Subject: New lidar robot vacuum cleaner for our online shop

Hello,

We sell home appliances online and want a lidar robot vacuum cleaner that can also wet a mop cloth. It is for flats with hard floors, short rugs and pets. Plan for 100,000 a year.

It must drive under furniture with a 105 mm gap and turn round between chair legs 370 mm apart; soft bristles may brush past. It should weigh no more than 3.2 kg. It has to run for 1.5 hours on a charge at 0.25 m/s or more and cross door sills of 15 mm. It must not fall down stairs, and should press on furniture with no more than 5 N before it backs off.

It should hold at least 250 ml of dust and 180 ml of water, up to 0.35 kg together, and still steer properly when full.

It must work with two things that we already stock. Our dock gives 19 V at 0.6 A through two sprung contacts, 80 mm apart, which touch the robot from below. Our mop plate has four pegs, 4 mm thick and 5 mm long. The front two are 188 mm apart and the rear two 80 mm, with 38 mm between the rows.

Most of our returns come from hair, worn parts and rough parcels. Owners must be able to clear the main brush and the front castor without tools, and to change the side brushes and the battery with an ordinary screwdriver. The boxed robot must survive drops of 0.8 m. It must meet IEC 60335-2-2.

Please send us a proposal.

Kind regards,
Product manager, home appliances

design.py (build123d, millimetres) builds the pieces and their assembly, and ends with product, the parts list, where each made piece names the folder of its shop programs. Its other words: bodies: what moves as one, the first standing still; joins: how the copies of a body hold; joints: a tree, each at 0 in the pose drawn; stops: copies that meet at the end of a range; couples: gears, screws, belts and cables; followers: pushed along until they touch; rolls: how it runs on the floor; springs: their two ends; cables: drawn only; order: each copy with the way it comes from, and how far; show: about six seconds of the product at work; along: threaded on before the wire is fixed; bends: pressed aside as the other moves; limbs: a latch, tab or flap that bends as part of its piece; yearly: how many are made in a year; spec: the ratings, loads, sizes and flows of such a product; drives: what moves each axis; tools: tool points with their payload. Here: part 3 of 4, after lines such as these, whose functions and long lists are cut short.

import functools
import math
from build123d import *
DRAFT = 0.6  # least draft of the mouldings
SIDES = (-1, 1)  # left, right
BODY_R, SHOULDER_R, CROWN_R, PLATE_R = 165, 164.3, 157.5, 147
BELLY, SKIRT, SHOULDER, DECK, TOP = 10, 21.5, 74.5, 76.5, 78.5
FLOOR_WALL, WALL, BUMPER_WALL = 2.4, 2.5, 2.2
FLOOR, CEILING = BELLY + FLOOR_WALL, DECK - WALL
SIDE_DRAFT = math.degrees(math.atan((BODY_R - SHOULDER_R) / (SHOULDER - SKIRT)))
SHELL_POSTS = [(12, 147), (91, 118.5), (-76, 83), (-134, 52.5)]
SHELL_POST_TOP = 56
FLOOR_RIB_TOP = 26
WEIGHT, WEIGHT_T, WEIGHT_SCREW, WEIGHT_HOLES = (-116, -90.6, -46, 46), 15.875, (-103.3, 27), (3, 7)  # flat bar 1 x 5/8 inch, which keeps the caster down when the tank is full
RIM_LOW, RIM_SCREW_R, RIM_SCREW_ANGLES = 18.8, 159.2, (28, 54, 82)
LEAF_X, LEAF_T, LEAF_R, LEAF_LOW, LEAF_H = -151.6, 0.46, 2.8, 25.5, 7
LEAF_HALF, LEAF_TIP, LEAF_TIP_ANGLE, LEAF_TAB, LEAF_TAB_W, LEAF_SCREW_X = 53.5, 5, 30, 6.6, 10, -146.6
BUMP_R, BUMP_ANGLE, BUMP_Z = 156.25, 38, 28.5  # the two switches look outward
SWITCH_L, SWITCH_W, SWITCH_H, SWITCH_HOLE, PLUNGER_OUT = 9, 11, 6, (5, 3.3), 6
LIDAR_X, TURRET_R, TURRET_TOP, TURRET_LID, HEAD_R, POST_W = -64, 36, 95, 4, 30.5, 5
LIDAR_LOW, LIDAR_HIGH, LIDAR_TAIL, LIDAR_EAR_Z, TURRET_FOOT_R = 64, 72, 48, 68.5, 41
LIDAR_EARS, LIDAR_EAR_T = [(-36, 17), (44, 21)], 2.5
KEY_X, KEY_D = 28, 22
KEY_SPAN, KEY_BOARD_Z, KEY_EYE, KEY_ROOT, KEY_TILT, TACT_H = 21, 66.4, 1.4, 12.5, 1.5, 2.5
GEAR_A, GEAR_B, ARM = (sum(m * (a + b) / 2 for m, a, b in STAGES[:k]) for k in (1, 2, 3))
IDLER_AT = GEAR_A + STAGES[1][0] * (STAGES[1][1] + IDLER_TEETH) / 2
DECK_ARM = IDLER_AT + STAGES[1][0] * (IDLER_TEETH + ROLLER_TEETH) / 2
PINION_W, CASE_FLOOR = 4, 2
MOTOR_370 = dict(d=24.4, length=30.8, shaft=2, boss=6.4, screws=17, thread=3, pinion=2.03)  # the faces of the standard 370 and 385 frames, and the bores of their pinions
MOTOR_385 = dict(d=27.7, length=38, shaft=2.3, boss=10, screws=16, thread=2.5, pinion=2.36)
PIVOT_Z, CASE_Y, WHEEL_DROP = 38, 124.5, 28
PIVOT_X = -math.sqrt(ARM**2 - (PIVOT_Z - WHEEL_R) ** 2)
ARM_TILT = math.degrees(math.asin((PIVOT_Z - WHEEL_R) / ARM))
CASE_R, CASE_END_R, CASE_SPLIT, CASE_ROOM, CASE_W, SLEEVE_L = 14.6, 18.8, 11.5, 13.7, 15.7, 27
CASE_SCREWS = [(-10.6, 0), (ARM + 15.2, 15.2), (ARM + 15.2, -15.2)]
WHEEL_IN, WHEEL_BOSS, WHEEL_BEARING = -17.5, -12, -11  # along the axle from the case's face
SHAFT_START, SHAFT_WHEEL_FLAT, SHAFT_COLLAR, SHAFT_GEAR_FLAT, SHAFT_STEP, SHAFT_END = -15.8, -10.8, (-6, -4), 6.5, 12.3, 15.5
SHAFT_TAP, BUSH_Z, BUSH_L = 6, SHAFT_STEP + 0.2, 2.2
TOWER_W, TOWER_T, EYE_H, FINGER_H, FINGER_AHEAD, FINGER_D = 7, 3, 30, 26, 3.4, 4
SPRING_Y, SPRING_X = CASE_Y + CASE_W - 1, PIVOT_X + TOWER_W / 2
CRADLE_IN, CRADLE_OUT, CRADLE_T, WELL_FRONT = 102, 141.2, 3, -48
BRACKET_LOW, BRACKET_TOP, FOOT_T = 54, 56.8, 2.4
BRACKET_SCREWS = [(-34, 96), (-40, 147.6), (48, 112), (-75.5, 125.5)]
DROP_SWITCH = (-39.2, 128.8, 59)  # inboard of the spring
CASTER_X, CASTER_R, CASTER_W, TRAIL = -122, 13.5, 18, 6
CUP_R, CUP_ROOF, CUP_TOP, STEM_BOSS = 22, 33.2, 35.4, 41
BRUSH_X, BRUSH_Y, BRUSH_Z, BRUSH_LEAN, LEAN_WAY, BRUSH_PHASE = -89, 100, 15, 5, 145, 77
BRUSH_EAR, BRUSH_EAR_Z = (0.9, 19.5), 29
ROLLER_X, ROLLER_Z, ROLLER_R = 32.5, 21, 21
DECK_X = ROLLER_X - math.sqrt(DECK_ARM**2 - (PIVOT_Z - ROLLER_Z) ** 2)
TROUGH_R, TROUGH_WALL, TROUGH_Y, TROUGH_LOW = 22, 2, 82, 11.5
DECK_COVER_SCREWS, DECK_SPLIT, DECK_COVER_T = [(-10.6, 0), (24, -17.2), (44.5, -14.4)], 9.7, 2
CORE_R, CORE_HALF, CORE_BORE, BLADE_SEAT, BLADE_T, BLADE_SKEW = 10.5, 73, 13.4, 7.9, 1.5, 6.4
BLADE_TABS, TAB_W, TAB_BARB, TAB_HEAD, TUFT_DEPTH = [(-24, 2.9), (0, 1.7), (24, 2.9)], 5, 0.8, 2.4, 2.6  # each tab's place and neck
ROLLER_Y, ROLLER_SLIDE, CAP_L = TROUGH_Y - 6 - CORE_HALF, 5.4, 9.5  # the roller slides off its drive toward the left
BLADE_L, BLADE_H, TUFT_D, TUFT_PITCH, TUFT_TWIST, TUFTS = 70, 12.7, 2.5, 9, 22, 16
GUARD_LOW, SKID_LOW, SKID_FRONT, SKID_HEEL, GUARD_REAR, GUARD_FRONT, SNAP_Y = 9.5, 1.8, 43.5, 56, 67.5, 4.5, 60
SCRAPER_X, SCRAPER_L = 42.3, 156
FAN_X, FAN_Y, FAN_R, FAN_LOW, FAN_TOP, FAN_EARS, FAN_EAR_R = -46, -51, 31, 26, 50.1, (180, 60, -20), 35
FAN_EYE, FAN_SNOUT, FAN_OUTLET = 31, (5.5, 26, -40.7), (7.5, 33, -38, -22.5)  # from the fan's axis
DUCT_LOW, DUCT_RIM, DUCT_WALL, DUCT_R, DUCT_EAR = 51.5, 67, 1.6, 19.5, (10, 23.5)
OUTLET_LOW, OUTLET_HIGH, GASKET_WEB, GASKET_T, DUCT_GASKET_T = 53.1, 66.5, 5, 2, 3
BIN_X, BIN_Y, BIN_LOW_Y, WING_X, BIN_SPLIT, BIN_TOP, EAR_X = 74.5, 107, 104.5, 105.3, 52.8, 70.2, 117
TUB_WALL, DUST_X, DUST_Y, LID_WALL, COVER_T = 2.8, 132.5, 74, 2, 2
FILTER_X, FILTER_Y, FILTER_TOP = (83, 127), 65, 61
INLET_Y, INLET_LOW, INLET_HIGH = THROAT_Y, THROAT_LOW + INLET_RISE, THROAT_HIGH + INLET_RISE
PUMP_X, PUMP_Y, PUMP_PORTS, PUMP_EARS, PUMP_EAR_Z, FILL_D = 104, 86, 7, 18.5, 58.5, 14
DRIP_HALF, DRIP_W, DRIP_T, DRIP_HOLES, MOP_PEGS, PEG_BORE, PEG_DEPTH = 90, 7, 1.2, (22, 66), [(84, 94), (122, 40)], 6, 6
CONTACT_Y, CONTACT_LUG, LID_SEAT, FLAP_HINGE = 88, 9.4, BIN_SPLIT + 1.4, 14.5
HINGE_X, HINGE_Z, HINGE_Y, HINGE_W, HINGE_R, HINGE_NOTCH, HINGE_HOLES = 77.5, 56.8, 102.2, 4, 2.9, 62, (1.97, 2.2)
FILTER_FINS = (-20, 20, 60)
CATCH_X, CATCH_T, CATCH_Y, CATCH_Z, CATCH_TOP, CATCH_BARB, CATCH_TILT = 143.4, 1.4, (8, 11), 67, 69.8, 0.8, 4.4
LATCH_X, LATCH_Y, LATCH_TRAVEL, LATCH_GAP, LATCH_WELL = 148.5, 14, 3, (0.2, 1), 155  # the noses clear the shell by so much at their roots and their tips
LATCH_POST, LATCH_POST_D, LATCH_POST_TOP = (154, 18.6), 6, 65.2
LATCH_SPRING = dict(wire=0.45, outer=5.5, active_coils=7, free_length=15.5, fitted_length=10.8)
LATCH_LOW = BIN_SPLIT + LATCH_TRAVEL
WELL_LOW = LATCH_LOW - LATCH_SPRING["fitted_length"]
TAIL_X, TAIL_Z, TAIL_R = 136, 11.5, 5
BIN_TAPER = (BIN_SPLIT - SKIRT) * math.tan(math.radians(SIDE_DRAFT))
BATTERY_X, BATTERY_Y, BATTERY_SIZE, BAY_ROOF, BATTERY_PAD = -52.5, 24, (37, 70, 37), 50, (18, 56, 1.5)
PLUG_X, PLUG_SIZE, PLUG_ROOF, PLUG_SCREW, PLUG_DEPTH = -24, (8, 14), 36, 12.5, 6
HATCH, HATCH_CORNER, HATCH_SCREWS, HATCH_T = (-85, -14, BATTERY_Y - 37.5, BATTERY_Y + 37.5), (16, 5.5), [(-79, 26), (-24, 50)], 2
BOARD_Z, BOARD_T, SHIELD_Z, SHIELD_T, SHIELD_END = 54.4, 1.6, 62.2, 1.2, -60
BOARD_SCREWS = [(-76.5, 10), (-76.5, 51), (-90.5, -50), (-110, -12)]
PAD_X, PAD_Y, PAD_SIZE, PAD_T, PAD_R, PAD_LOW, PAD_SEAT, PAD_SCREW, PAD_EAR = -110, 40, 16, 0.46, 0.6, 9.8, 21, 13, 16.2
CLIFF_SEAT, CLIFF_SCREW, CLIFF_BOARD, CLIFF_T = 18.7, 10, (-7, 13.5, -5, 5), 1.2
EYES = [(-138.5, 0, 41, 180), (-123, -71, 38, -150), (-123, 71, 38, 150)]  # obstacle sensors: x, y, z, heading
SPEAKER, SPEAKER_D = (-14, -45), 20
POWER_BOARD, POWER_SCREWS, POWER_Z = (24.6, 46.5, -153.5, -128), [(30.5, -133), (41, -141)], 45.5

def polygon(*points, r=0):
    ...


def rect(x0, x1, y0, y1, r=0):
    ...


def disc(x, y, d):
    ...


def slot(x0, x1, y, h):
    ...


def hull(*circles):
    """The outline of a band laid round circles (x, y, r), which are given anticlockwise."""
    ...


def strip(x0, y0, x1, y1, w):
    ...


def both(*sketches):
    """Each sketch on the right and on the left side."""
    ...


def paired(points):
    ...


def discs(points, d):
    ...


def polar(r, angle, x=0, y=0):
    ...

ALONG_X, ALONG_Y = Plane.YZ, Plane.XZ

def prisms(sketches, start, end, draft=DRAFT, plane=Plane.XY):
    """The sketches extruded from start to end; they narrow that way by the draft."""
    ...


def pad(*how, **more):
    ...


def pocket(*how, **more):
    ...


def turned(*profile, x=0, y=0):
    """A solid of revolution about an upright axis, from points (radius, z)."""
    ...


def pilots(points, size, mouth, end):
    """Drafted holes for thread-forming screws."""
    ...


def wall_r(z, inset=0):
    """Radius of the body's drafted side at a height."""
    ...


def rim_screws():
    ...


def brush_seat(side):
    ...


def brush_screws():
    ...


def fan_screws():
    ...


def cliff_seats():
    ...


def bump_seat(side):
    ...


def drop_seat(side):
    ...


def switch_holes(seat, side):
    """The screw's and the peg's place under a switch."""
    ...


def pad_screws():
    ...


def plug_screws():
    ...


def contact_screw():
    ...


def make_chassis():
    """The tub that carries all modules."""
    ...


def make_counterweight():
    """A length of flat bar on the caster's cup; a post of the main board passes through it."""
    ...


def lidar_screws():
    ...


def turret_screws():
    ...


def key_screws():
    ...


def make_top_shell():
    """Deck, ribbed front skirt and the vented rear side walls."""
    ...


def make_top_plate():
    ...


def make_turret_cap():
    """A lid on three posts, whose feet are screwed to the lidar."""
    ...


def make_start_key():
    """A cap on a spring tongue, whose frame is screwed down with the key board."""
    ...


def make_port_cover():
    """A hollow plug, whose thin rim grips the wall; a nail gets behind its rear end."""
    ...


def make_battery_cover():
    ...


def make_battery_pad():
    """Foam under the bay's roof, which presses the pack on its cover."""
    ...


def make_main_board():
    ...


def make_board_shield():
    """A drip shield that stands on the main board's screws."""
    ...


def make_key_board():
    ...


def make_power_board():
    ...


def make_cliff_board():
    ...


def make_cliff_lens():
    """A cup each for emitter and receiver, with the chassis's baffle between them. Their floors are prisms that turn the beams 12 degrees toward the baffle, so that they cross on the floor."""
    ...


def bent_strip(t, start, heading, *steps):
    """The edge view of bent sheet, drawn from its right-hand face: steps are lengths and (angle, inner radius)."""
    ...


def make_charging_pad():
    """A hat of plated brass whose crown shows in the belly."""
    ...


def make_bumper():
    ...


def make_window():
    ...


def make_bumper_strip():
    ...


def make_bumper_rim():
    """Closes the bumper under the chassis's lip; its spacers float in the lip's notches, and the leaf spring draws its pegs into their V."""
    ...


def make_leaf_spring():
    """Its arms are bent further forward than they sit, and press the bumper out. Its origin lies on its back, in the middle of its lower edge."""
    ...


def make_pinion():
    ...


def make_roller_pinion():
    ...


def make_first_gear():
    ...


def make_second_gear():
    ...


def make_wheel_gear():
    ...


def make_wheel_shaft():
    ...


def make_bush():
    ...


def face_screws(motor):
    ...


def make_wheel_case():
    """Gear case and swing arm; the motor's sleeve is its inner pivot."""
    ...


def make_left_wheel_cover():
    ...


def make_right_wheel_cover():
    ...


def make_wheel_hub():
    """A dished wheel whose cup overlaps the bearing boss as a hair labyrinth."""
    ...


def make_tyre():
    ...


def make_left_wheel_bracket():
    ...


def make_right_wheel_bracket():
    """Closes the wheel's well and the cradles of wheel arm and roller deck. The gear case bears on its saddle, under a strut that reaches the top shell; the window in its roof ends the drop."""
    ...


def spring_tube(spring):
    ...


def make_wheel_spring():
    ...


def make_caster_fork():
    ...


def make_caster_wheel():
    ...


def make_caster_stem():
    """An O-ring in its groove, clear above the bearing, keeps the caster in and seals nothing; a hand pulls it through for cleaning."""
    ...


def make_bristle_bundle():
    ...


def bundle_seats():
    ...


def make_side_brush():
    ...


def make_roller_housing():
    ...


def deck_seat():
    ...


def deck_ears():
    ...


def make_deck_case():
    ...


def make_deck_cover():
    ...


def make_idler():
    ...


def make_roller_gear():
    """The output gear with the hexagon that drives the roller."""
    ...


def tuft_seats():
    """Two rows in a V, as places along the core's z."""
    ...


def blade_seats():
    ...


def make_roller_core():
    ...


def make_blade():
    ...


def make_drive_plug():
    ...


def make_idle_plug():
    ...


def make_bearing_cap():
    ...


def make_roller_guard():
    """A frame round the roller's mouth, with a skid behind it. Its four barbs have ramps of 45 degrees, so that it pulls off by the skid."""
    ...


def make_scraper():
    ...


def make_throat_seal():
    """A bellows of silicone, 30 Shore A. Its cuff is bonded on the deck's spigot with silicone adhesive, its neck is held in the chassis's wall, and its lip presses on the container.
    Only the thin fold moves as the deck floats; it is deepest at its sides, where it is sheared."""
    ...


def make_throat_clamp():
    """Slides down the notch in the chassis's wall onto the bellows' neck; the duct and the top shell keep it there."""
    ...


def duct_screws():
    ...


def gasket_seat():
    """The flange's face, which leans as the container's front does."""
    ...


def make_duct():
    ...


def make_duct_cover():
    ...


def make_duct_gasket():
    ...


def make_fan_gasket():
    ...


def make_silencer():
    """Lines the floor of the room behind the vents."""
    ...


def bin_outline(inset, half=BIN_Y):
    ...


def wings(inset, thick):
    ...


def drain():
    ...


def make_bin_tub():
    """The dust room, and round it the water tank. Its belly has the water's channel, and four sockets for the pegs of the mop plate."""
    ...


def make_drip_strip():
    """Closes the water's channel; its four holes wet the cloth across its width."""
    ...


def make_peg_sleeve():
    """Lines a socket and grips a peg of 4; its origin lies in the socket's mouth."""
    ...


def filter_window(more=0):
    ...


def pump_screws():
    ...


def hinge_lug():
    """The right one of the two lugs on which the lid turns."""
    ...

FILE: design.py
def make_tank_cover():
    """Shuts the tank; it carries filter, pump, contacts, the latch on its two posts, and the lid's hinge and catch."""
    rim, low, ports = BIN_TAPER, BIN_SPLIT - COVER_T, [drain(), (PUMP_X + PUMP_PORTS, PUMP_Y)]
    front, lug = CATCH_X - CATCH_T, hinge_lug()
    tongue = polygon((front - 0.6, BIN_SPLIT), (CATCH_X + 0.6, BIN_SPLIT), (CATCH_X, BIN_SPLIT + 0.6), (CATCH_X - 0.18, CATCH_TOP), (front + 0.18, CATCH_TOP), (front, BIN_SPLIT + 0.6))
    barb = polygon((CATCH_X - 0.5, CATCH_Z), (CATCH_X + CATCH_BARB, CATCH_Z), (CATCH_X + CATCH_BARB, CATCH_Z + 0.5), (CATCH_X - 0.18, CATCH_TOP), (CATCH_X - 0.5, CATCH_TOP))
    with BuildPart() as p:
        pad(bin_outline(rim + 1.2), low, BIN_SPLIT, 0)
        add(prisms(disc(*ports[1], 6.8), low, 17) + prisms(discs(ports, 8.6), BIN_SPLIT, BIN_SPLIT + 1.2, 0) + prisms(discs(pump_screws(), 5), BIN_SPLIT, PUMP_EAR_Z)
            + prisms(disc(LATCH_WELL, 0, 9.4), low, WELL_LOW - 1.6) + prisms(discs(paired([LATCH_POST]), LATCH_POST_D), BIN_SPLIT, LATCH_POST_TOP) + [lug, lug.mirror(Plane.XZ)])
        pad(rect(BIN_X + 2.4, BIN_X + 7, CONTACT_Y - 6.6, CONTACT_Y + 6.6) - rect(BIN_X, BIN_X + 5.4, CONTACT_Y - 5.1, CONTACT_Y + 5.1), BIN_SPLIT, BIN_SPLIT + 3, 0)  # backs the contacts
        add(prisms(tongue, -12, 12, 0, ALONG_Y)[0] & prisms(rect(front - 1, CATCH_X + 1, -CATCH_Y[1] - 0.6, CATCH_Y[1] + 0.6), BIN_SPLIT, CATCH_TOP)[0])
        add([s for side in SIDES for s in prisms(barb, side * CATCH_Y[0], side * CATCH_Y[1], 0, ALONG_Y)])
        add(prisms([filter_window(), disc(PUMP_X, -PUMP_Y, FILL_D)], low, BIN_SPLIT, 0) + prisms(disc(*ports[1], 4.2), BIN_SPLIT + 1.2, 16) + prisms(disc(*ports[0], 4.2), BIN_SPLIT + 1.2, low)
            + prisms(discs(ports, 5.6), BIN_SPLIT + 1.2, BIN_SPLIT - 0.1, 0)  # glands for O-rings 4 x 1
            + prisms(disc(LATCH_WELL, 0, LATCH_SPRING["outer"] + 0.7), BIN_SPLIT, WELL_LOW) + prisms(disc(HINGE_X, HINGE_Z, HINGE_HOLES[0]), -BIN_Y, BIN_Y, 0, ALONG_Y)
            + pilots(pump_screws(), 2.2, PUMP_EAR_Z, BIN_SPLIT - 0.5) + pilots(paired([LATCH_POST]), 2.6, LATCH_POST_TOP, BIN_SPLIT), mode=Mode.SUBTRACT)
    return p.part


def make_filter_frame():
    """A tray for the pleated filter; its grid is the coarse filter."""
    low = BIN_SPLIT - COVER_T - 1.2
    with BuildPart() as p:
        pad(filter_window(-0.2), LID_SEAT, low)
        pad(filter_window(1.8), LID_SEAT, LID_SEAT + 1.4, 0)
        pad(filter_window(0), LID_SEAT + 1.4, FILTER_TOP)
        pocket(filter_window(-1.5), FILTER_TOP, low + 1.2)
        pocket([rect(FILTER_X[0] + 3 + 20 * i, FILTER_X[0] + 21 + 20 * i, 5 * k - 1.8, 5 * k + 1.8) for i in range(2) for k in range(-12, 13)], low, low + 1.2, 0)
    return p.part


def plenum(more=0):
    """The clean side of the filter."""
    return rect(BIN_X + 4.2 - more, DUST_X + more, -DUST_Y - more, DUST_Y + more)


def lid_gasket_outline():
    return rect(BIN_X + 1.8, DUST_X + 1.6, -DUST_Y - 1.6, DUST_Y + 1.6)


def make_lid_gasket():
    """Seals both the filter's flange and the lid's inner wall to the tank cover."""
    with BuildPart() as p:
        pad(lid_gasket_outline() - filter_window(), 0, GASKET_T, 0)
    return p.part


def lid_room():
    return prisms(bin_outline(BODY_R - wall_r(BIN_SPLIT, LID_WALL)), BIN_SPLIT, BIN_TOP - LID_WALL, SIDE_DRAFT)[0]


def lid_swing():
    """The angle at which the open lid's front lies on the tub's rim."""
    ahead, below = HINGE_X - BIN_X - BIN_TAPER, HINGE_Z - BIN_SPLIT
    return round(2 * math.degrees(math.atan2(below, ahead)) + 2 * SIDE_DRAFT, 1)

def make_bin_lid():
    """Hinged at its front edge. A thumb in its rear notch presses the catch off the two ledges."""
    rim, roof, front, notch = BIN_TAPER, BIN_TOP - LID_WALL, BIN_X + BIN_TAPER, LATCH_Y + 0.4
    ledge_low, side_wall = CATCH_Z - 2.6, BIN_Y - rim - LID_WALL
    ledge = polygon((CATCH_X + 0.1, CATCH_Z), (CATCH_X + 1, ledge_low), (LATCH_X - 1.6, ledge_low), (LATCH_X - 1.5, CATCH_Z))
    heel = polygon((front - 1, LID_SEAT + 1.9), (front + 0.9, LID_SEAT), (HINGE_X + 1.4, LID_SEAT), (HINGE_X + 1.6, BIN_SPLIT), (front - 1, BIN_SPLIT))
    fins = [rect(x - 0.7, x + 0.7, y - 5, y + 5) for x in (FILTER_X[0] + 0.8, FILTER_X[1] - 0.8) for y in FILTER_FINS] + [strip(sum(FILTER_X) / 2, -DUST_Y - 1, sum(FILTER_X) / 2, 2 - FILTER_Y, 1.4)]
    with BuildPart() as p:
        pad(bin_outline(rim) + wings(rim, 1.9), BIN_SPLIT, BIN_TOP, SIDE_DRAFT)
        chamfer(p.faces().sort_by(Axis.Z)[0].edges().filter_by(GeomType.CIRCLE).sort_by(SortBy.LENGTH)[-1], 0.25)
        add(lid_room(), mode=Mode.SUBTRACT)
        pad(rect(BIN_X + 1.7, DUST_X + 1.6, -DUST_Y - 1.6, DUST_Y + 1.6) - plenum(), roof, LID_SEAT)
        pad(fins, roof, FILTER_TOP)  # they hold the filter's frame down, and lie along the air's way
        pad(both(rect(DUST_X + 1, CATCH_X + 2, notch + 0.4, notch + 1.6)), roof, ledge_low + 0.4)
        pad(both(rect(CATCH_X + 0.1, LATCH_X - 1.5, notch - 0.3, notch + 2)), CATCH_Z, roof, -DRAFT)
        pocket(rect(CATCH_X - 3, 170, -notch, notch), BIN_TOP, BIN_SPLIT)
        add([s for side in SIDES for s in prisms(ledge, side * (CATCH_Y[0] - 0.4), side * (notch + 2), 0, ALONG_Y)])
        # outlet, windows for the contacts and the hinge's lugs, room to swing, lead-in, and the holes of the hinge pins
        add(prisms(rect(BIN_X - 1, BIN_X + 6, FAN_Y - DUCT_R + 2, FAN_Y + DUCT_R - 2), BIN_SPLIT, OUTLET_HIGH)
            + prisms([rect(BIN_X - 1, BIN_X + 4, CONTACT_Y - 7.2, CONTACT_Y + 7.2), *both(rect(BIN_X - 1, BIN_X + 4, HINGE_Y - HINGE_W / 2 - 0.4, side_wall))], BIN_SPLIT, HINGE_NOTCH, SIDE_DRAFT)
            + prisms([heel, polygon((front - 1, BIN_TOP - 2.4), (front + 2.4, BIN_TOP + 1), (front - 1, BIN_TOP + 1))], -BIN_Y, BIN_Y, 0, ALONG_Y), mode=Mode.SUBTRACT)
        for side in SIDES:
            pocket(disc(HINGE_X, HINGE_Z, HINGE_HOLES[1]), side * HINGE_Y, side * BIN_Y, 0, ALONG_Y)
    return p.part


def make_latch():
    """A finger tray on two posts. Its tapered noses rise behind the top shell's rear wall; pressed down, they leave it, and the finger draws the container out by the tray's lip."""
    low, tip, wall = LATCH_LOW, BIN_TOP + LATCH_TRAVEL, 2
    back = math.sqrt(wall_r(BIN_TOP + 0.5, WALL) ** 2 - LATCH_Y**2) - LATCH_GAP[0]
    crest = back + LATCH_GAP[0] - LATCH_GAP[1]
    outline = lambda inset: rect(LATCH_X + inset, 170, inset - LATCH_Y, LATCH_Y - inset) & disc(0, 0, 2 * (BODY_R - 0.9 - inset))
    nose = polygon((LATCH_X, low), (170, low), (170, BIN_TOP), (back + 0.2, BIN_TOP), (crest, tip), (crest - 0.8, tip), (crest - 7.2, BIN_TOP), (LATCH_X, HINGE_NOTCH))
    (x, y), bore = LATCH_POST, LATCH_POST_D + 0.18
    with BuildPart() as p:
        pad(outline(0), low, low + 3.8)
        pocket(outline(wall), low + 3.8, low + 1.8, 0)
        add([s & prisms(nose, -20, 20, 0, ALONG_Y)[0] for s in prisms(both(rect(LATCH_X + 1, back + 0.16, LATCH_Y - wall - 0.2, LATCH_Y)), low, tip)])
        pad(both(disc(x, y, bore + 2.8) + rect(x - 2.5, x + 2.5, LATCH_Y - 1, y)), low, LATCH_POST_TOP)
        pocket(discs(paired([LATCH_POST]), bore), low, LATCH_POST_TOP)
        pad(disc(LATCH_WELL, 0, 4.2), low, low - 3, 0)
    return p.part


def make_latch_spring():
    return spring_tube(LATCH_SPRING)


def make_fill_plug():
    r = FILL_D / 2
    with BuildPart() as p:
        add(turned((0, 2), (r + 2.5, 2), (r + 2.5, 0), (r + 0.15, 0), (r + 0.15, -3.4), (r - 0.6, -4.5), (r - 2, -4.5), (r - 2.1, 0), (0, 0)))
        pad(rect(r, r + 8, -3, 3, 1), 0, 2, 0)
        pocket(disc(0, 0, 0.8), 0, 2, 0)  # lets air into the tank
    return p.part


def make_inlet_flap():
    with BuildPart() as p:
        pad(rect(-INLET_Y - 1.5, INLET_Y + 1.5, 0, INLET_HIGH - INLET_LOW + 7, 1), 0, 0.5, 0)
    return p.part


def make_tail_fork():
    with BuildPart() as p:
        pad(rect(-6.9, 6.9, -6.7, 6.7), 7.5, 6, 0)
        pad(both(rect(-4, 4, 4.2, 6.7)), 6, -1.4)
        pad(both(rect(-2.6, 2.6, 4.3, 6.6)), -1.4, -2.2, 0)
        pocket(disc(0, 0, 1.98), -8, 8, 0, ALONG_Y)
    return p.part


def make_tail_roller():
    half = [(1.1, 4), (2.2, 4), (2.3, 1.5), (3.4, 1.5), (3.5, 3.8), (TAIL_R - 0.4, 3.8)]
    with BuildPart() as p:
        add(turned(*half, (TAIL_R, 0), *[(r, -z) for r, z in half[::-1]]))
        pad([Rot(0, 0, 15 + 90 * k) * rect(1.8, TAIL_R - 1, -0.45, 0.45) for k in range(4)], -3.6, 3.6, 0)  # spokes
    return p.part


# Bought parts
def screw(d, length, head_d, head_h, point):
    """A pan head screw with a cross recess."""
    with BuildPart() as p:
        add(turned((0, -length), (d / 2 - 0.4 * point, -length), (d / 2, point - length), (d / 2, 0), (head_d / 2, 0), (head_d / 2, 0.55 * head_h), (0.33 * head_d, head_h), (0, head_h)))
        pocket(rect(-0.45 * d, 0.45 * d, -0.3, 0.3) + rect(-0.3, 0.3, -0.45 * d, 0.45 * d), head_h, 0.4 * head_h, 0)
    return p.part


def tapping_screw(d, length):
    return screw(d, length, round(1.9 * d, 1), 0.83 * d, 0.8 * d)


def machine_screw(d, length):  # ISO 7045
    return screw(d, length, *{2.5: (5, 2.1), 3: (5.6, 2.4)}[d], 0.3)


def flange_screw(d, length):
    with BuildPart() as p:
        add(tapping_screw(d, length))
        pad(disc(0, 0, 3 * d), 0, 0.7, 0)
    return p.part


def pin(d, length):  # ISO 2338
    with BuildPart() as p:
        pad(disc(0, 0, d), 0, length, 0)
        chamfer(p.edges().filter_by(GeomType.CIRCLE), d / 10)
    return p.part


def knurled_pin(d, length, knurl):
    with BuildPart() as p:
        add(pin(d, length))
        pocket([Rot(0, 0, 30 * k) * polygon((d / 2 - 0.15, 0), (d / 2 + 0.1, -0.15), (d / 2 + 0.1, 0.15)) for k in range(12)], length, length - knurl, 0)
    return p.part


def o_ring(bore, cord):
    with BuildPart() as p:
        Torus((bore + cord) / 2, cord / 2)
    return p.part


def ring(bore, outside, width):
    with BuildPart() as p:
        pad(disc(0, 0, outside) - disc(0, 0, bore), 0, width, 0)
    return p.part


def motor_can(motor):
    r, length, boss, bore = motor["d"] / 2, motor["length"], motor["boss"] / 2, motor["shaft"] / 2 + 0.05
    with BuildPart() as p:
        add(turned((bore, 1.5), (boss, 1.5), (boss, 0), (r - 0.6, 0), (r, -0.6), (r, -length + 2), (r - 0.5, -length + 2), (r - 0.5, -length), (3.5, -length), (3.5, -length - 1), (bore, -length - 1)))
        pocket(discs(face_screws(motor), motor["thread"]), 0, -4, 0)
    return p.part


def rotor(motor, tail, tail_d, tail_t):
    """A motor's shaft, with the magnet or collar on its tail."""
    with BuildPart() as p:
        pad(disc(0, 0, motor["shaft"]), 7, tail, 0)
        pad(disc(0, 0, tail_d), tail, tail - tail_t, 0)
    return p.part


def make_wheel_motor():
    with BuildPart() as p:
        add(motor_can(MOTOR_370))
        pad(disc(0, 0, 23) - disc(0, 0, 4), -31.8, -33, 0)  # encoder board, Hall sensors and socket
        pad([rect(-11, -7, -5.5, 5.5), rect(-2, 2, 7, 8.6), rect(7, 8.6, -2, 2)], -33, -36.5, 0)
    return p.part


def make_wheel_rotor():
    return rotor(MOTOR_370, -34, 12, 2.5)


def make_roller_motor():
    with BuildPart() as p:
        add(motor_can(MOTOR_385))
        pad(both(rect(-1.4, 1.4, 9.7, 10.3)), -38, -42, 0)
    return p.part


def make_roller_rotor():
    return rotor(MOTOR_385, -39.2, 4, 0.8)


def make_brush_gearmotor():
    ear = BRUSH_EAR_Z - BRUSH_Z
    with BuildPart() as p:
        add(Rot(0, BRUSH_LEAN, 0) * turned((3.1, 4.5), (4.5, 4.5), (4.5, 10.6), (15, 10.6), (15, 23), (14, 24), (12.2, 24), (12.2, 42), (11.5, 43), (3, 43), (3, 44.5), (0, 44.5), (0, 16), (3.1, 16)))
        pad(both(hull((*BRUSH_EAR, 3.4), (BRUSH_EAR[0], 12, 4))), ear, ear + 2, 0)
        pocket(both(disc(*BRUSH_EAR, 2.9)), ear, ear + 2, 0)
    return p.part


def make_brush_shaft():
    with BuildPart() as p:
        pad(disc(0, 0, 6), 3.3, 15.9, 0)
        pad(rect(-2.5, 2.5, -2.5, 2.5, 0.9), 3.3, 0.5, 0)
        pocket(disc(0, 0, 2.5), 0.5, 6, 0)
    return p.part


def make_fan():
    """Its origin lies on its axis at the floor. Eye and outlet both open upward, into the duct."""
    (near, far, end), (x0, x1, y0, y1) = FAN_SNOUT, FAN_OUTLET
    volute = lambda inset: disc(0, 0, 2 * (FAN_R - inset)) + rect(near + inset, far - inset, end + inset, 0)
    screws = [(x - FAN_X, y - FAN_Y) for x, y in duct_screws()]
    with BuildPart() as p:
        pad(volute(0), FAN_LOW + 2, FAN_TOP, 0)
        pad(rect(x0 - 3, x1 + 3, y0 - 3, y1 + 3, 2), FAN_TOP - 4.6, FAN_TOP, 0)
        add(prisms(volute(1.6), FAN_LOW + 4, FAN_TOP - 4, 0) + prisms(rect(*FAN_OUTLET, 1), FAN_TOP - 3.2, FAN_TOP, 0) + prisms(rect(x0, far - 1.6, y0, y1, 1), FAN_TOP - 5, FAN_TOP, 0), mode=Mode.SUBTRACT)
        pad(disc(0, 0, 34), FAN_LOW + 2, FLOOR + 2.5, 0)
        pad([hull((*polar(FAN_EAR_R, a), 3.6), (*polar(FAN_R - 4, a), 5)) for a in FAN_EARS], FAN_LOW, FAN_LOW + 2.01, 0)
        pad(discs(screws, 6), FAN_TOP, DUCT_LOW, 0)
        add(prisms(disc(0, 0, FAN_EYE - 2), FAN_TOP, FAN_TOP - 5, 0) + prisms(disc(0, 0, 3.1), FAN_LOW + 5, FAN_LOW - 6, 0) + prisms(discs(screws, 2.5), DUCT_LOW, FAN_TOP - 3, 0)
            + prisms([disc(*polar(FAN_EAR_R, a), 2.9) for a in FAN_EARS], FAN_LOW, FAN_LOW + 3, 0), mode=Mode.SUBTRACT)
    return p.part


def make_impeller():
    with BuildPart() as p:
        add(turned((0, FAN_LOW - 5.9), (1.5, FAN_LOW - 5.9), (1.5, FAN_LOW + 4.5), (25, FAN_LOW + 4.5), (25, FAN_LOW + 5.7), (8, FAN_LOW + 5.7), (3, FAN_LOW + 13), (0, FAN_LOW + 13)))
        pad([Rot(0, 0, 40 * k) * bent_strip(1, (11, 0), 50, (50, 21)) for k in range(9)], FAN_LOW + 5.7, FAN_TOP - 5, 0)
    return p.part


def make_lidar():
    """Its origin lies on its axis at the floor."""
    ears, feet = paired(LIDAR_EARS), [polar(TURRET_FOOT_R, 120 * k) for k in range(3)]
    with BuildPart() as p:
        pad(hull((0, 0, 34), (LIDAR_TAIL, 0, 14)) + [hull((x, y, 4), (0, 0, 9)) for x, y in feet], LIDAR_LOW, LIDAR_HIGH, 0)
        pad(disc(LIDAR_TAIL, 0, 24.4), LIDAR_LOW, LIDAR_LOW - 13, 0)  # motor
        pad([hull((x, y, 3.6), (0.7 * x, 0.3 * y, 5)) for x, y in ears], LIDAR_EAR_Z - LIDAR_EAR_T, LIDAR_EAR_Z, 0)
        add(prisms(discs(ears, 2.9), LIDAR_LOW, LIDAR_HIGH, 0) + prisms(discs(feet, 2.5), LIDAR_HIGH, LIDAR_HIGH - 5, 0) + prisms(disc(0, 0, 30.1), LIDAR_HIGH, LIDAR_LOW + 2, 0), mode=Mode.SUBTRACT)
    return p.part


def make_lidar_head():
    top = TURRET_TOP - TURRET_LID + 0.5
    with BuildPart() as p:
        add(turned((0, LIDAR_LOW + 2.1), (15, LIDAR_LOW + 2.1), (15, LIDAR_HIGH + 0.5), (HEAD_R + 0.2, LIDAR_HIGH + 0.5), (HEAD_R, top - 1), (HEAD_R - 1, top), (0, top)))
        pocket([rect(-14, -1, 79, 87.3, 2.5), disc(11, 83.2, 7)], -35, -23, 0, ALONG_X)  # lens and laser
    return p.part


def make_battery():
    with BuildPart() as p:
        pad(rect(-BATTERY_SIZE[0] / 2, BATTERY_SIZE[0] / 2, 0, BATTERY_SIZE[2], 9), -BATTERY_SIZE[1] / 2, BATTERY_SIZE[1] / 2, 0, ALONG_Y)
    return p.part


def plug_outline(more):
    along, aside = (size / 2 + more for size in PLUG_SIZE)
    return rect(PLUG_X - along, PLUG_X + along, BATTERY_Y - aside, BATTERY_Y + aside, 1.4 + more)


def make_battery_socket():
    """A panel socket whose shroud hangs through the roof of the plug's room."""
    seat = PLUG_ROOF + 2
    with BuildPart() as p:
        pad(hull(*[(x, y, 3) for x, y in plug_screws()]) + plug_outline(1) - discs(plug_screws(), 2.9), seat, seat + 1.6, 0)
        pad(plug_outline(0), seat, PLUG_ROOF - PLUG_DEPTH - 1, 0)
        pocket(plug_outline(-1), PLUG_ROOF - 1, PLUG_ROOF - PLUG_DEPTH - 1, 0)
    return p.part


def make_battery_plug():
    with BuildPart() as p:
        pad(plug_outline(-0.98), PLUG_ROOF - 1, PLUG_ROOF - PLUG_DEPTH - 6, 0)
    return p.part


def make_switch():
    """Its origin lies under the middle of its front; the plunger points to -x."""
    with BuildPart() as p:
        pad(rect(0, SWITCH_L, -SWITCH_W / 2, SWITCH_W / 2, 0.5), 0, SWITCH_H, 0)
        pocket(both(disc(*SWITCH_HOLE, 2.3)), 0, SWITCH_H, 0)
        pocket(disc(0, SWITCH_H / 2, 2.7), 0, SWITCH_L - 1, 0, ALONG_X)
    return p.part


def make_plunger():
    with BuildPart() as p:
        pad(disc(0, SWITCH_H / 2, 2.6), -PLUNGER_OUT, 4, 0, ALONG_X)
        fillet(p.edges().sort_by(Axis.X)[0], 0.8)
    return p.part


def make_tact_switch():
    with BuildPart() as p:
        pad(rect(-2.1, 2.1, -1.6, 1.6, 0.2), 0, TACT_H - 0.7, 0)
        pocket(disc(0, 0, 2.3), 0.7, TACT_H, 0)
    return p.part


def make_tact_button():
    with BuildPart() as p:
        pad(disc(0, 0, 2.2), 1, TACT_H, 0)
    return p.part


def make_eye():
    """An infrared obstacle and dock sensor on its foot, looking along +x."""
    with BuildPart() as p:
        pad(disc(0, 0, 7) + rect(0, 5.5, -3.5, 3.5) - disc(0, 0, 2.9), 0, 2, 0)
        pad(rect(3.5, 5.5, -3.5, 3.5), 2, 5, 0)
        pad(rect(3.5, 9.5, -7, 7, 1), 5, 17, 0)
        pad(discs([(-3.5, 11), (3.5, 11)], 5), 9.5, 10.5, 0, ALONG_X)
    return p.part


def make_speaker():
    with BuildPart() as p:
        add(turned((0, 1.2), (SPEAKER_D / 2 - 1.5, 0.6), (SPEAKER_D / 2 - 1.5, 0), (SPEAKER_D / 2, 0), (SPEAKER_D / 2, 2.5), (6, 3), (6, 5), (0, 5)))
    return p.part


def make_tuft():
    with BuildPart() as p:
        add(turned((0, -TUFT_DEPTH), (TUFT_D / 2 + 0.03, -TUFT_DEPTH), (TUFT_D / 2 + 0.03, 0.2), (2.3, ROLLER_R - CORE_R - 0.15), (0, ROLLER_R - CORE_R)))
    return p.part


def make_filter():
    low = BIN_SPLIT - COVER_T
    with BuildPart() as p:
        pad(filter_window(-1.65), low, FILTER_TOP, 0)
        pocket([polygon((y - 1.7, FILTER_TOP + 0.1), (y, low + 3), (y + 1.7, FILTER_TOP + 0.1)) for y in range(-60, 61, 4)], FILTER_X[0] + 3.5, FILTER_X[1] - 3.5, 0, ALONG_X)  # pleats
    return p.part


def make_pump():
    """Its origin lies on the tank cover, between its two ports."""
    ear = PUMP_EAR_Z - BIN_SPLIT
    with BuildPart() as p:
        pad(rect(-14, 14, -6, 6, 2), 1.2, 13.2, 0)
        pad(slot(-PUMP_EARS - 3, PUMP_EARS + 3, 0, 6) - discs([(way * PUMP_EARS, 0) for way in SIDES], 2.5), ear, ear + 1.6, 0)
        pad([disc(way * PUMP_PORTS, 0, 4) - disc(way * PUMP_PORTS, 0, 2) for way in SIDES], 1.2, -1.2, 0)
    return p.part


def contact_block(pins):
    """One half of the pump's connector; the halves meet at x = 0, with the spring pins pressed in by 1.8 of their 2.5. The half with the pins has a lug for a screw."""
    with BuildPart() as p:
        pad(rect(0.6, 5, -5, 5), 0, 6, 0)
        pad(discs([(way * 2.5, 3) for way in SIDES], 1.6 if pins else 4), 0.6, 0, 0, ALONG_X)
        if pins:
            pad(rect(5, CONTACT_LUG, -3, 3) + disc(CONTACT_LUG, 0, 6) - disc(CONTACT_LUG, 0, 2.9), 0, 1.6, 0)
    return p.part


# Places
def arm_seat(side):
    """The frame of a wheel module."""
    x, z = polar(1, -ARM_TILT)
    return Plane((PIVOT_X, side * CASE_Y, PIVOT_Z), (x, 0, z), (0, side, 0)).location


def down(points, z):
    """Places of screws that are driven from above."""
    return [Pos(x, y, z) for x, y in points]


def up(points, z):
    return [Pos(x, y, z) * FLIP for x, y in points]


FLIP = Rot(180, 0, 0)
ARMS, DECK_SEAT = [arm_seat(side) for side in SIDES], deck_seat()
AXLES = [arm * Pos(ARM, 0) for arm in ARMS]
GEARBOXES = [*ARMS, DECK_SEAT]
BRUSHES = [brush_seat(side) * Rot(0, BRUSH_LEAN, 0) * Rot(0, 0, side * (BRUSH_PHASE - LEAN_WAY)) for side in SIDES]
ROLLER = Pos(ROLLER_X, ROLLER_Y, ROLLER_Z) * Rot(-90, 0, 0) * Rot(0, 0, 90)
IDLE_END = Pos(ROLLER_X, ROLLER_Y - CORE_HALF, ROLLER_Z) * Rot(90, 0, 0)
SWITCHES = [seat(side) for seat in (bump_seat, drop_seat) for side in SIDES]
TACT = Pos(KEY_X, 0, KEY_BOARD_Z + BOARD_T)
WALL_EYE = (*BRACKET_SCREWS[-1], PIVOT_Z + FOOT_T, 125)
FLAP = Pos(BIN_X + TUB_WALL - 0.04, 0, INLET_LOW - 0.5) * Rot(0, -DRAFT, 0) * ALONG_X.location
CROSSWAYS = Rot(-90, 0, 0)  # turns z into y

# Screws of each size, by what they hold. The metric screws carry a locking patch on their threads
SCREWS = {
    "Screw 2.6x10": {
        "shell": up(paired(SHELL_POSTS), SHELL_POST_TOP - FLOOR_WALL),
        "brackets": down(paired(BRACKET_SCREWS)[:-1], PIVOT_Z + FOOT_T) + down([WALL_EYE[:2]], WALL_EYE[2] + 2),
        "fan": down(fan_screws(), FAN_LOW + 2.01),
    },
    "Screw 2.6x8": {
        "pads": down(pad_screws(), PAD_SEAT + PAD_T),
        "leaf": down([(LEAF_SCREW_X, 0)], CUP_TOP + LEAF_T),
        "gearmotors": down(brush_screws(), BRUSH_EAR_Z + 2),
        "eyes": [Pos(x, y, z + 2) for x, y, z, _ in EYES],
        "power board": down(POWER_SCREWS, POWER_Z + BOARD_T),
        "main board": down(BOARD_SCREWS, BOARD_Z + BOARD_T + SHIELD_T),
        "lidar": up(lidar_screws(), LIDAR_EAR_Z - LIDAR_EAR_T),
        "battery": up(HATCH_SCREWS, 12.3),
        "battery socket": down(plug_screws(), PLUG_ROOF + 3.6),
        "contacts": down([contact_screw()], BIN_SPLIT + 1.6),
        "deck case": [DECK_SEAT * place for place in down(deck_ears(), CASE_FLOOR)],
    },
    "Screw 2.6x22": {
        "counterweight": down(paired([WEIGHT_SCREW]), CUP_TOP + WEIGHT_T),
    },
    "Screw 2.2x9.5": {
        "left cover": [ARMS[0] * place for place in down(CASE_SCREWS, CASE_W - 1.9)],
        "right cover": [ARMS[1] * place for place in down(CASE_SCREWS, CASE_W - 1.9)],
        "deck cover": [DECK_SEAT * place for place in down(DECK_COVER_SCREWS, DECK_SPLIT + DECK_COVER_T)],
        "rim": up(rim_screws(), RIM_LOW + 1.9),
    },
    "Screw 2.2x11": {
        "bump switches": down([switch_holes(bump_seat, side)[0] for side in SIDES], BUMP_Z + SWITCH_H),
        "drop switches": down([switch_holes(drop_seat, side)[0] for side in SIDES], DROP_SWITCH[2] + SWITCH_H),
    },
    "Screw 2.2x8": {
        "key board": up(key_screws(), KEY_BOARD_Z),
    },
    "Screw 2.2x6.5": {
        "cliff boards": [seat * Pos(CLIFF_SCREW, 0, CLIFF_SEAT + 1 + CLIFF_T) for seat in cliff_seats()],
        "pump": down(pump_screws(), PUMP_EAR_Z + 1.6),
    },
    "Screw M2.5x5": {
        "deck motor": [DECK_SEAT * place for place in down(face_screws(MOTOR_385), CASE_FLOOR)],
        "turret": down(turret_screws(), LIDAR_HIGH + 1.8),
        "duct": down(duct_screws(), DUCT_LOW + DUCT_WALL),
    },
    "Screw M3x5": {name: [arm * place for place in down(face_screws(MOTOR_370), CASE_FLOOR)] for name, arm in zip(("left motor", "right motor"), ARMS)},
    "Screw M2.5x6": {
        "left wheel": [AXLES[0] * Pos(0, 0, WHEEL_IN) * FLIP],
        "right wheel": [AXLES[1] * Pos(0, 0, WHEEL_IN) * FLIP],
        "left brush": [BRUSHES[0] * Pos(0, 0, -1.2) * FLIP],
        "right brush": [BRUSHES[1] * Pos(0, 0, -1.2) * FLIP],
    },
}


def places(size):
    return [place for group in SCREWS[size].values() for place in group]


def screws(group):
    """The copies that hold one thing."""
    return next([f"{size}-{k + 1}" for k, name in enumerate(name for name, some in groups.items() for _ in some) if name == group] for size, groups in SCREWS.items() if group in groups)


if __name__ == "__main__":
    each = lambda seats, piece: [seat * piece for seat in seats]
    bearings = [*(axle * Pos(0, 0, WHEEL_BEARING) for axle in AXLES), DECK_SEAT * Pos(DECK_ARM, 0, -3)]
    contacts = Pos(BIN_X + 0.4, CONTACT_Y, BIN_SPLIT)
    assembly = Compound(children=[
        Location() * make_chassis(),  # Chassis-1
        Location() * make_top_shell(),  # Top shell-1
        Location() * make_top_plate(),  # Top plate-1
        Pos(LIDAR_X, 0) * make_turret_cap(),  # Turret cap-1
        Location() * make_start_key(),  # Start key-1
        Location() * make_port_cover(),  # Port cover-1
        Location() * make_battery_cover(),  # Battery cover-1
        Pos(BATTERY_X, BATTERY_Y, BAY_ROOF - BATTERY_PAD[2]) * make_battery_pad(),  # Battery pad-1
        Pos(0, 0, CUP_TOP) * make_counterweight(),  # Counterweight-1
        Location() * make_bumper(),  # Bumper-1
        Location() * make_window(),  # Window-1
        Location() * make_bumper_strip(),  # Bumper strip-1
        Location() * make_bumper_rim(),  # Bumper rim-1
        Pos(LEAF_X, 0, LEAF_LOW) * make_leaf_spring(),  # Leaf spring-1
        *each(SWITCHES, make_switch()),  # Switch
        *each(SWITCHES, make_plunger()),  # Plunger
        *each(ARMS, make_wheel_case()),  # Wheel case
        ARMS[0] * make_left_wheel_cover(),  # Left wheel cover-1
        ARMS[1] * make_right_wheel_cover(),  # Right wheel cover-1
        *each(ARMS, make_wheel_motor()),  # Wheel motor
        *each(ARMS, make_wheel_rotor()),  # Wheel rotor
        *each([arm * Pos(0, 0, 2.3) for arm in ARMS], make_pinion()),  # Pinion
        DECK_SEAT * Pos(0, 0, 2.3) * make_roller_pinion(),  # Roller pinion-1
        *each([seat * Pos(GEAR_A, 0) for seat in GEARBOXES], make_first_gear()),  # First gear
        *each([arm * Pos(GEAR_B, 0) for arm in ARMS], make_second_gear()),  # Second gear
        *each(AXLES, make_wheel_gear()),  # Wheel gear
        *each(AXLES, make_wheel_shaft()),  # Wheel shaft
        *each([axle * Pos(0, 0, BUSH_Z) for axle in AXLES], make_bush()),  # Bush
        *each(bearings, ring(6, 8.2, 5)),  # Bearing inner ring
        *each(bearings, ring(8.3, 13, 5)),  # Bearing outer ring
        *each(AXLES, make_wheel_hub()),  # Wheel hub
        *each(AXLES, make_tyre()),  # Tyre
        *each([arm * Pos(x, 0, z) for arm in ARMS for x, z in ((GEAR_A, 0.9), (GEAR_B, 2.6))], pin(2, 12)),  # Gear pin
        *each([DECK_SEAT * Pos(x, 0, 0.7) for x in (GEAR_A, IDLER_AT)], pin(2, 10)),  # Short gear pin
        *each([*(arm * Pos(0, 0, 9.7) for arm in ARMS), DECK_SEAT * Pos(0, 0, DECK_SPLIT + DECK_COVER_T - 1)], pin(4, 10)),  # Pivot pin
        Pos(DECK_X, -CRADLE_IN - 0.7, PIVOT_Z) * CROSSWAYS * pin(4, 20),  # Long pivot pin-1
        Location() * make_left_wheel_bracket(),  # Left wheel bracket-1
        Location() * make_right_wheel_bracket(),  # Right wheel bracket-1
        *each([Pos(SPRING_X, side * SPRING_Y, PIVOT_Z + EYE_H) * Rot(0, 90, 0) for side in SIDES], make_wheel_spring()),  # Wheel spring
        Pos(CASTER_X, 0) * make_caster_fork(),  # Caster fork-1
        Pos(CASTER_X, 0) * make_caster_stem(),  # Caster stem-1
        Pos(CASTER_X, 0, STEM_BOSS + 0.5) * o_ring(3, 0.8),  # Caster ring-1
        Pos(CASTER_X - TRAIL, 0, CASTER_R) * CROSSWAYS * make_caster_wheel(),  # Caster wheel-1
        Pos(CASTER_X - TRAIL, -12, CASTER_R) * CROSSWAYS * knurled_pin(3, 24, 2.6),  # Caster axle-1
        *each([brush_seat(side) for side in SIDES], make_brush_gearmotor()),  # Brush gearmotor
        *each(BRUSHES, make_brush_shaft()),  # Brush shaft
        *each(BRUSHES, make_side_brush()),  # Side brush
        *each([brush * seat for brush in BRUSHES for seat in bundle_seats()], make_bristle_bundle()),  # Bristle bundle
        Location() * make_roller_housing(),  # Roller housing-1
        Location() * make_roller_guard(),  # Roller guard-1
        Pos(SCRAPER_X, 0, SKID_LOW) * make_scraper(),  # Scraper-1
        Location() * make_throat_seal(),  # Throat seal-1
        Location() * make_throat_clamp(),  # Throat clamp-1
        DECK_SEAT * make_deck_case(),  # Deck case-1
        DECK_SEAT * make_deck_cover(),  # Deck cover-1
        DECK_SEAT * make_roller_motor(),  # Roller motor-1
        DECK_SEAT * make_roller_rotor(),  # Roller rotor-1
        DECK_SEAT * Pos(IDLER_AT, 0) * make_idler(),  # Idler-1
        DECK_SEAT * Pos(DECK_ARM, 0) * make_roller_gear(),  # Roller gear-1
        ROLLER * make_roller_core(),  # Roller core-1
        *each([ROLLER * seat for seat in blade_seats()], make_blade()),  # Blade
        *each([ROLLER * seat for seat in tuft_seats()], make_tuft()),  # Tuft
        DECK_SEAT * Pos(DECK_ARM, 0, ROLLER_Y + CORE_HALF - TROUGH_Y) * make_drive_plug(),  # Drive plug-1

        IDLE_END * make_idle_plug(),  # Idle plug-1
        IDLE_END * Pos(0, 0, -6.3) * pin(3, 12),  # Roller pin-1
        IDLE_END * Pos(0, 0, 2.3) * ring(3, 4.3, 3),  # End bearing inner ring-1
        IDLE_END * Pos(0, 0, 2.3) * ring(4.4, 7, 3),  # End bearing outer ring-1
        IDLE_END * Pos(0, 0, 2.3) * make_bearing_cap(),  # Bearing cap-1
        Pos(FAN_X, FAN_Y) * make_fan(),  # Fan-1
        Pos(FAN_X, FAN_Y) * make_impeller(),  # Impeller-1
        *each(down(fan_screws(), FAN_LOW - 2), ring(2.8, 7, 2)),  # Fan mount
        Pos(FAN_X, FAN_Y, FAN_TOP) * make_fan_gasket(),  # Fan gasket-1
        Pos(0, 0, FLOOR_RIB_TOP + DUCT_WALL) * make_silencer(),  # Silencer-1
        Location() * make_duct(),  # Duct-1
        Location() * make_duct_cover(),  # Duct cover-1
        gasket_seat() * make_duct_gasket(),  # Duct gasket-1
        Pos(LIDAR_X, 0) * make_lidar(),  # Lidar-1
        Pos(LIDAR_X, 0) * make_lidar_head(),  # Lidar head-1
        Pos(BATTERY_X, BATTERY_Y, BELLY + HATCH_T) * make_battery(),  # Battery-1
        Location() * make_battery_plug(),  # Battery plug-1
        Location() * make_battery_socket(),  # Battery socket-1
        Pos(0, 0, BOARD_Z) * make_main_board(),  # Main board-1
        Location() * make_board_shield(),  # Board shield-1
        Pos(KEY_X, 0, KEY_BOARD_Z) * make_key_board(),  # Key board-1
        TACT * make_tact_switch(),  # Tact switch-1
        TACT * make_tact_button(),  # Tact button-1
        Pos(0, 0, POWER_Z) * make_power_board(),  # Power board-1
        *each([seat * Pos(0, 0, CLIFF_SEAT + 1 + CLIFF_T) * FLIP for seat in cliff_seats()], make_cliff_board()),  # Cliff board
        *each([seat * Pos(0, 0, CLIFF_SEAT) for seat in cliff_seats()], make_cliff_lens()),  # Cliff lens
        *each([Pos(x, y, z) * Rot(0, 0, way) for x, y, z, way in (*EYES, WALL_EYE)], make_eye()),  # Infrared sensor
        *each(down(paired([(PAD_X, PAD_Y)]), PAD_LOW), make_charging_pad()),  # Charging pad
        Pos(*SPEAKER, FLOOR) * make_speaker(),  # Speaker-1
        contacts * Rot(0, 0, 180) * contact_block(True),  # Contact pins-1
        Location() * make_bin_tub(),  # Bin tub-1
        Location() * make_tank_cover(),  # Tank cover-1
        Location() * make_bin_lid(),  # Bin lid-1
        *each([Pos(HINGE_X, side * (HINGE_Y + 4.3), HINGE_Z) * Rot(side * 90, 0, 0) for side in SIDES], knurled_pin(2, 6, 2.6)),  # Hinge pin
        Location() * make_drip_strip(),  # Drip strip-1
        *each(down(paired(MOP_PEGS), BELLY), make_peg_sleeve()),  # Peg sleeve
        Pos(0, 0, BIN_SPLIT) * make_lid_gasket(),  # Lid gasket-1
        Location() * make_filter_frame(),  # Filter frame-1
        Location() * make_filter(),  # Filter-1
        FLAP * make_inlet_flap(),  # Inlet flap-1
        Pos(PUMP_X, -PUMP_Y, BIN_SPLIT) * make_fill_plug(),  # Fill plug-1
        Pos(PUMP_X, PUMP_Y, BIN_SPLIT) * make_pump(),  # Pump-1
        *each([Pos(PUMP_X + way * PUMP_PORTS, PUMP_Y, BIN_SPLIT + 0.4) for way in SIDES], o_ring(4, 1)),  # Pump seal
        contacts * contact_block(False),  # Contact pads-1
        Location() * make_latch(),  # Latch-1
        Pos(LATCH_WELL, 0, WELL_LOW) * make_latch_spring(),  # Latch spring-1
        *each(down(paired([LATCH_POST]), LATCH_POST_TOP), flange_screw(2.6, 8)),  # Latch screw
        Pos(TAIL_X, 0, TAIL_Z) * make_tail_fork(),  # Tail fork-1
        Pos(TAIL_X, 0, TAIL_Z) * CROSSWAYS * make_tail_roller(),  # Tail roller-1
        Pos(TAIL_X, -6, TAIL_Z) * CROSSWAYS * pin(2, 12),  # Gear pin
        *each(places("Screw 2.6x10"), tapping_screw(2.6, 10)),  # Screw 2.6x10
        *each(places("Screw 2.6x8"), tapping_screw(2.6, 8)),  # Screw 2.6x8
        *each(places("Screw 2.6x22"), tapping_screw(2.6, 22)),  # Screw 2.6x22
        *each(places("Screw 2.2x11"), tapping_screw(2.2, 11)),  # Screw 2.2x11
        *each(places("Screw 2.2x8"), tapping_screw(2.2, 8)),  # Screw 2.2x8
        *each(places("Screw 2.2x9.5"), tapping_screw(2.2, 9.5)),  # Screw 2.2x9.5
        *each(places("Screw 2.2x6.5"), tapping_screw(2.2, 6.5)),  # Screw 2.2x6.5
        *each(places("Screw M2.5x5"), machine_screw(2.5, 5)),  # Screw M2.5x5
        *each(places("Screw M3x5"), machine_screw(3, 5)),  # Screw M3x5
        *each(places("Screw M2.5x6"), machine_screw(2.5, 6)),  # Screw M2.5x6
    ])


# The product's description
def made(name, material, finish, **more):
    return {name: {"folder": name.lower().replace(" ", "_"), "material": material, "finish": finish, **more}}


def bought(name, what, finish=None, grams=None, **more):
    return {name: {"bought": what, **({"finish": finish, "grams": grams} if finish else {}), **more}}


def tapped(points, mouth, end, d=2.5):
    return [{"male": False, "d": d, "pitch": {2.5: 0.45, 3: 0.5}[d], "from": [x, y, mouth], "to": [x, y, end]} for x, y in points]


def copies(name, *numbers):
    return [f"{name}-{k}" for k in numbers or (1,)]


def at(place):
    return [round(v, 3) for v in place.position]


def axis_of(place):
    return [round(v, 5) for v in Plane(place).z_dir]


def hinge(name, on, place, axis=(0, 1, 0), **more):
    return {"name": name, "type": "hinge", "on": on, "moves": name, "at": at(place), "axis": list(axis), **more}


def slide(name, on, place, axis, travel, **more):
    return {"name": name, "type": "slide", "on": on, "moves": name, "at": at(place), "axis": list(axis), "range": travel, **more}


def put(what, way, travel=90):
    return {"put": [what] if isinstance(what, str) else what, "from": list(way), "travel": travel}


def group(name, first, *steps):
    return {"group": name, "steps": [{"put": [first] if isinstance(first, str) else first}, *steps]}


BLACK, GLOSS, GREY, NATURAL, TYRE_GREY = "#262626 plastic", "#101010 plastic", "#8c8c8c plastic", "#ece8dc plastic", "#3c3c3c rubber"
SMOKED = "#101010 translucent plastic"
ABOVE, BELOW, AHEAD, BEHIND, LEFT, RIGHT = (0, 0, 1), (0, 0, -1), (-1, 0, 0), (1, 0, 0), (0, -1, 0), (0, 1, 0)
HANDS = ((1, "left", -1), (2, "right", 1))
WHEEL_MOTOR = "DC motor 370, 12 V 6 W, 5200 rpm, with Hall encoder"
ROLLER_MOTOR = "DC motor 385, 14.4 V 14 W, 8400 rpm"
BRUSH_MOTOR = "side brush gear motor 12 V 1.5 W, 45:1, 150 rpm, square shaft 5"
FAN = "brushless suction fan motor 14.4 V 30 W, 15000 rpm, with volute, driver and speed signal"
LIDAR = "360 degree triangulation lidar 5 V 1.5 W, 300 rpm, with belt drive motor"
SWITCH = "detector switch 5 V 10 mA, sprung plunger with 4 mm travel"
TACT_SWITCH = "tactile switch PTS810, 4.2 x 3.2 x 2.5, 16 V 50 mA, sprung button"

PIECES = {}
for entry in [
    *(made(name, "ABS", BLACK) for name in ("Bumper", "Bumper rim", "Left wheel bracket", "Right wheel bracket", "Duct", "Duct cover",
                                            "Roller housing", "Roller core", "Drive plug", "Idle plug", "Tail fork", "Throat clamp")),
    *(made(name, "ABS", "#303030 plastic") for name in ("Bin tub", "Bin lid", "Tank cover", "Drip strip", "Wheel hub", "Filter frame")),
    *(made(name, "PA6-GF30", BLACK) for name in ("Wheel case", "Left wheel cover", "Right wheel cover", "Deck case", "Deck cover")),
    *(made(name, "acetal (POM)", NATURAL) for name in ("First gear", "Wheel gear", "Roller gear", "Bearing cap")),
    *(made(name, "PA6", NATURAL) for name in ("Second gear", "Idler")),
    *(made(name, "acetal (POM)", GLOSS) for name in ("Caster fork", "Tail roller", "Latch")),
    *(made(name, "FR4", "green plastic") for name in ("Main board", "Key board", "Power board", "Cliff board")),
    *(made(name, "foam", "black foam") for name in ("Duct gasket", "Fan gasket", "Lid gasket", "Silencer", "Battery pad")),
    *(made(name, "rubber EPDM", "#262626 rubber") for name in ("Bumper strip", "Inlet flap", "Peg sleeve")),
    *(made(name, "rubber EPDM", "#8c8c8c rubber") for name in ("Blade", "Scraper")),
    *(made(name, "PC-ABS V0", BLACK) for name in ("Chassis", "Top shell", "Turret cap", "Battery cover")),
    made("Top plate", "ABS", GLOSS),
    made("Window", "PC", SMOKED),
    made("Start key", "PC", SMOKED),
    made("Cliff lens", "PC", SMOKED),  # dyed to pass only infrared
    made("Counterweight", "mild steel S235", "zinc steel"),
    made("Board shield", "PC-ABS V0", "#dfe6e6 plastic"),
    made("Roller guard", "ABS", GREY),
    made("Caster wheel", "PA6", BLACK),
    made("Port cover", "TPE", "#262626 rubber"),
    made("Tyre", "TPE", TYRE_GREY),
    made("Side brush", "TPU", "#303030 rubber"),
    made("Fill plug", "silicone", "#8c8c8c rubber"),
    made("Throat seal", "silicone", "#262626 rubber"),
    *(made(name, "brass C360", "brass") for name in ("Pinion", "Roller pinion")),
    made("Bush", "sintered bronze", "bronze"),
    made("Wheel shaft", "stainless steel 303", "stainless steel", threads=tapped([(0, 0)], SHAFT_START, SHAFT_START + SHAFT_TAP)),
    made("Caster stem", "stainless steel 304", "stainless steel"),
    made("Leaf spring", "stainless spring steel 301", "stainless steel", flexible=True),
    made("Charging pad", "brass C260", "nickel"),
    made("Wheel spring", "stainless steel 304", "stainless steel"),
    made("Latch spring", "stainless steel 304", "stainless steel"),
    bought("Wheel motor", WHEEL_MOTOR, "zinc steel", 60, threads=tapped(face_screws(MOTOR_370), 0, -4, MOTOR_370["thread"])),
    bought("Wheel rotor", WHEEL_MOTOR, "steel", 2.5),
    bought("Roller motor", ROLLER_MOTOR, "zinc steel", 83, threads=tapped(face_screws(MOTOR_385), 0, -4, MOTOR_385["thread"])),
    bought("Roller rotor", ROLLER_MOTOR, "steel", 1.2),
    bought("Brush gearmotor", BRUSH_MOTOR, "zinc steel", 52),
    bought("Brush shaft", BRUSH_MOTOR, NATURAL, 4, threads=tapped([(0, 0)], 0.5, 6)),
    bought("Fan", FAN, BLACK, 115, threads=tapped([(x - FAN_X, y - FAN_Y) for x, y in duct_screws()], DUCT_LOW, FAN_TOP - 3)),
    bought("Impeller", FAN, GREY, 35),
    bought("Lidar", LIDAR, BLACK, 120, threads=tapped([polar(TURRET_FOOT_R, 120 * k) for k in range(3)], LIDAR_HIGH, LIDAR_HIGH - 5)),
    bought("Lidar head", LIDAR, BLACK, 60),
    bought("Switch", SWITCH, BLACK, 1),
    bought("Plunger", SWITCH, NATURAL, 0.2),
    bought("Tact switch", TACT_SWITCH, BLACK, 0.05),
    bought("Tact button", TACT_SWITCH, NATURAL, 0.01),
    bought("Battery", "lithium-ion battery pack 4S 18650, 14.4 V 3.4 Ah, 8 A, with protection board and thermistor", "#2358c8 plastic", 200),
    bought("Infrared sensor", "infrared obstacle sensor and dock receiver 3.3 V 20 mA", GLOSS, 3),
    bought("Speaker", "speaker 20 mm, 8 ohm 1 W", BLACK, 4),
    bought("Pump", "micro diaphragm water pump 5 V 0.5 W with check valves", NATURAL, 15),
    bought("Contact pins", "2-pole spring pin connector 1 A, 2.5 mm stroke, with screw lug", BLACK, 1),
    bought("Contact pads", "2-pole target connector 1 A", BLACK, 1),
    bought("Filter", "pleated HEPA filter cartridge, porous", "white paper", 14, material="paper"),
    bought("Tuft", "nylon bristle tuft", "#bdbdbd plastic", 0.1, material="PA6"),
    bought("Bristle bundle", "nylon bristle bundle 3 x 1.4, 56 long", "#141414 plastic", 0.2, material="PA6"),
    bought("Fan mount", "rubber washer 2.8 x 7 x 2", "black rubber", 0.1, material="rubber NR"),
    *(bought(f"Bearing {part} ring", "BEARING 686") for part in ("inner", "outer")),
    *(bought(f"End bearing {part} ring", "BEARING 683") for part in ("inner", "outer")),
    *(bought(name, f"ISO2338 {size}") for name, size in (("Gear pin", "2x12"), ("Short gear pin", "2x10"), ("Pivot pin", "4x10"), ("Long pivot pin", "4x20"), ("Roller pin", "3x12"))),
    bought("Hinge pin", "steel pin 2 x 6, knurled at one end", "steel", 0.15, material="stainless steel 303"),
    bought("Caster axle", "steel pin 3 x 24, knurled at one end", "steel", 1.3, material="stainless steel 303"),
    bought("Pump seal", "ORING 4x1"),
    bought("Battery socket", "3-pole keyed panel socket 10 A", BLACK, 2),
    bought("Battery plug", "3-pole keyed plug 10 A, on the pack's lead", NATURAL, 1),
    bought("Latch screw", "flange head screw for plastics 2.6 x 8", "stainless steel", 0.6, material="stainless steel 304",
           threads=[{"male": True, "d": 2.6, "pitch": -1.2, "from": [0, 0, 0], "to": [0, 0, -8]}]),
    bought("Caster ring", "ORING 3x0.8"),
    *(bought(size, size.replace("Screw M", "ISO7045 M").replace("Screw", "TAPPING")) for size in SCREWS),
]:
    PIECES |= entry

TUFT_COPIES, BLADE_COPIES = copies("Tuft", *range(1, 2 * TUFTS + 1)), copies("Blade", 1, 2, 3, 4)
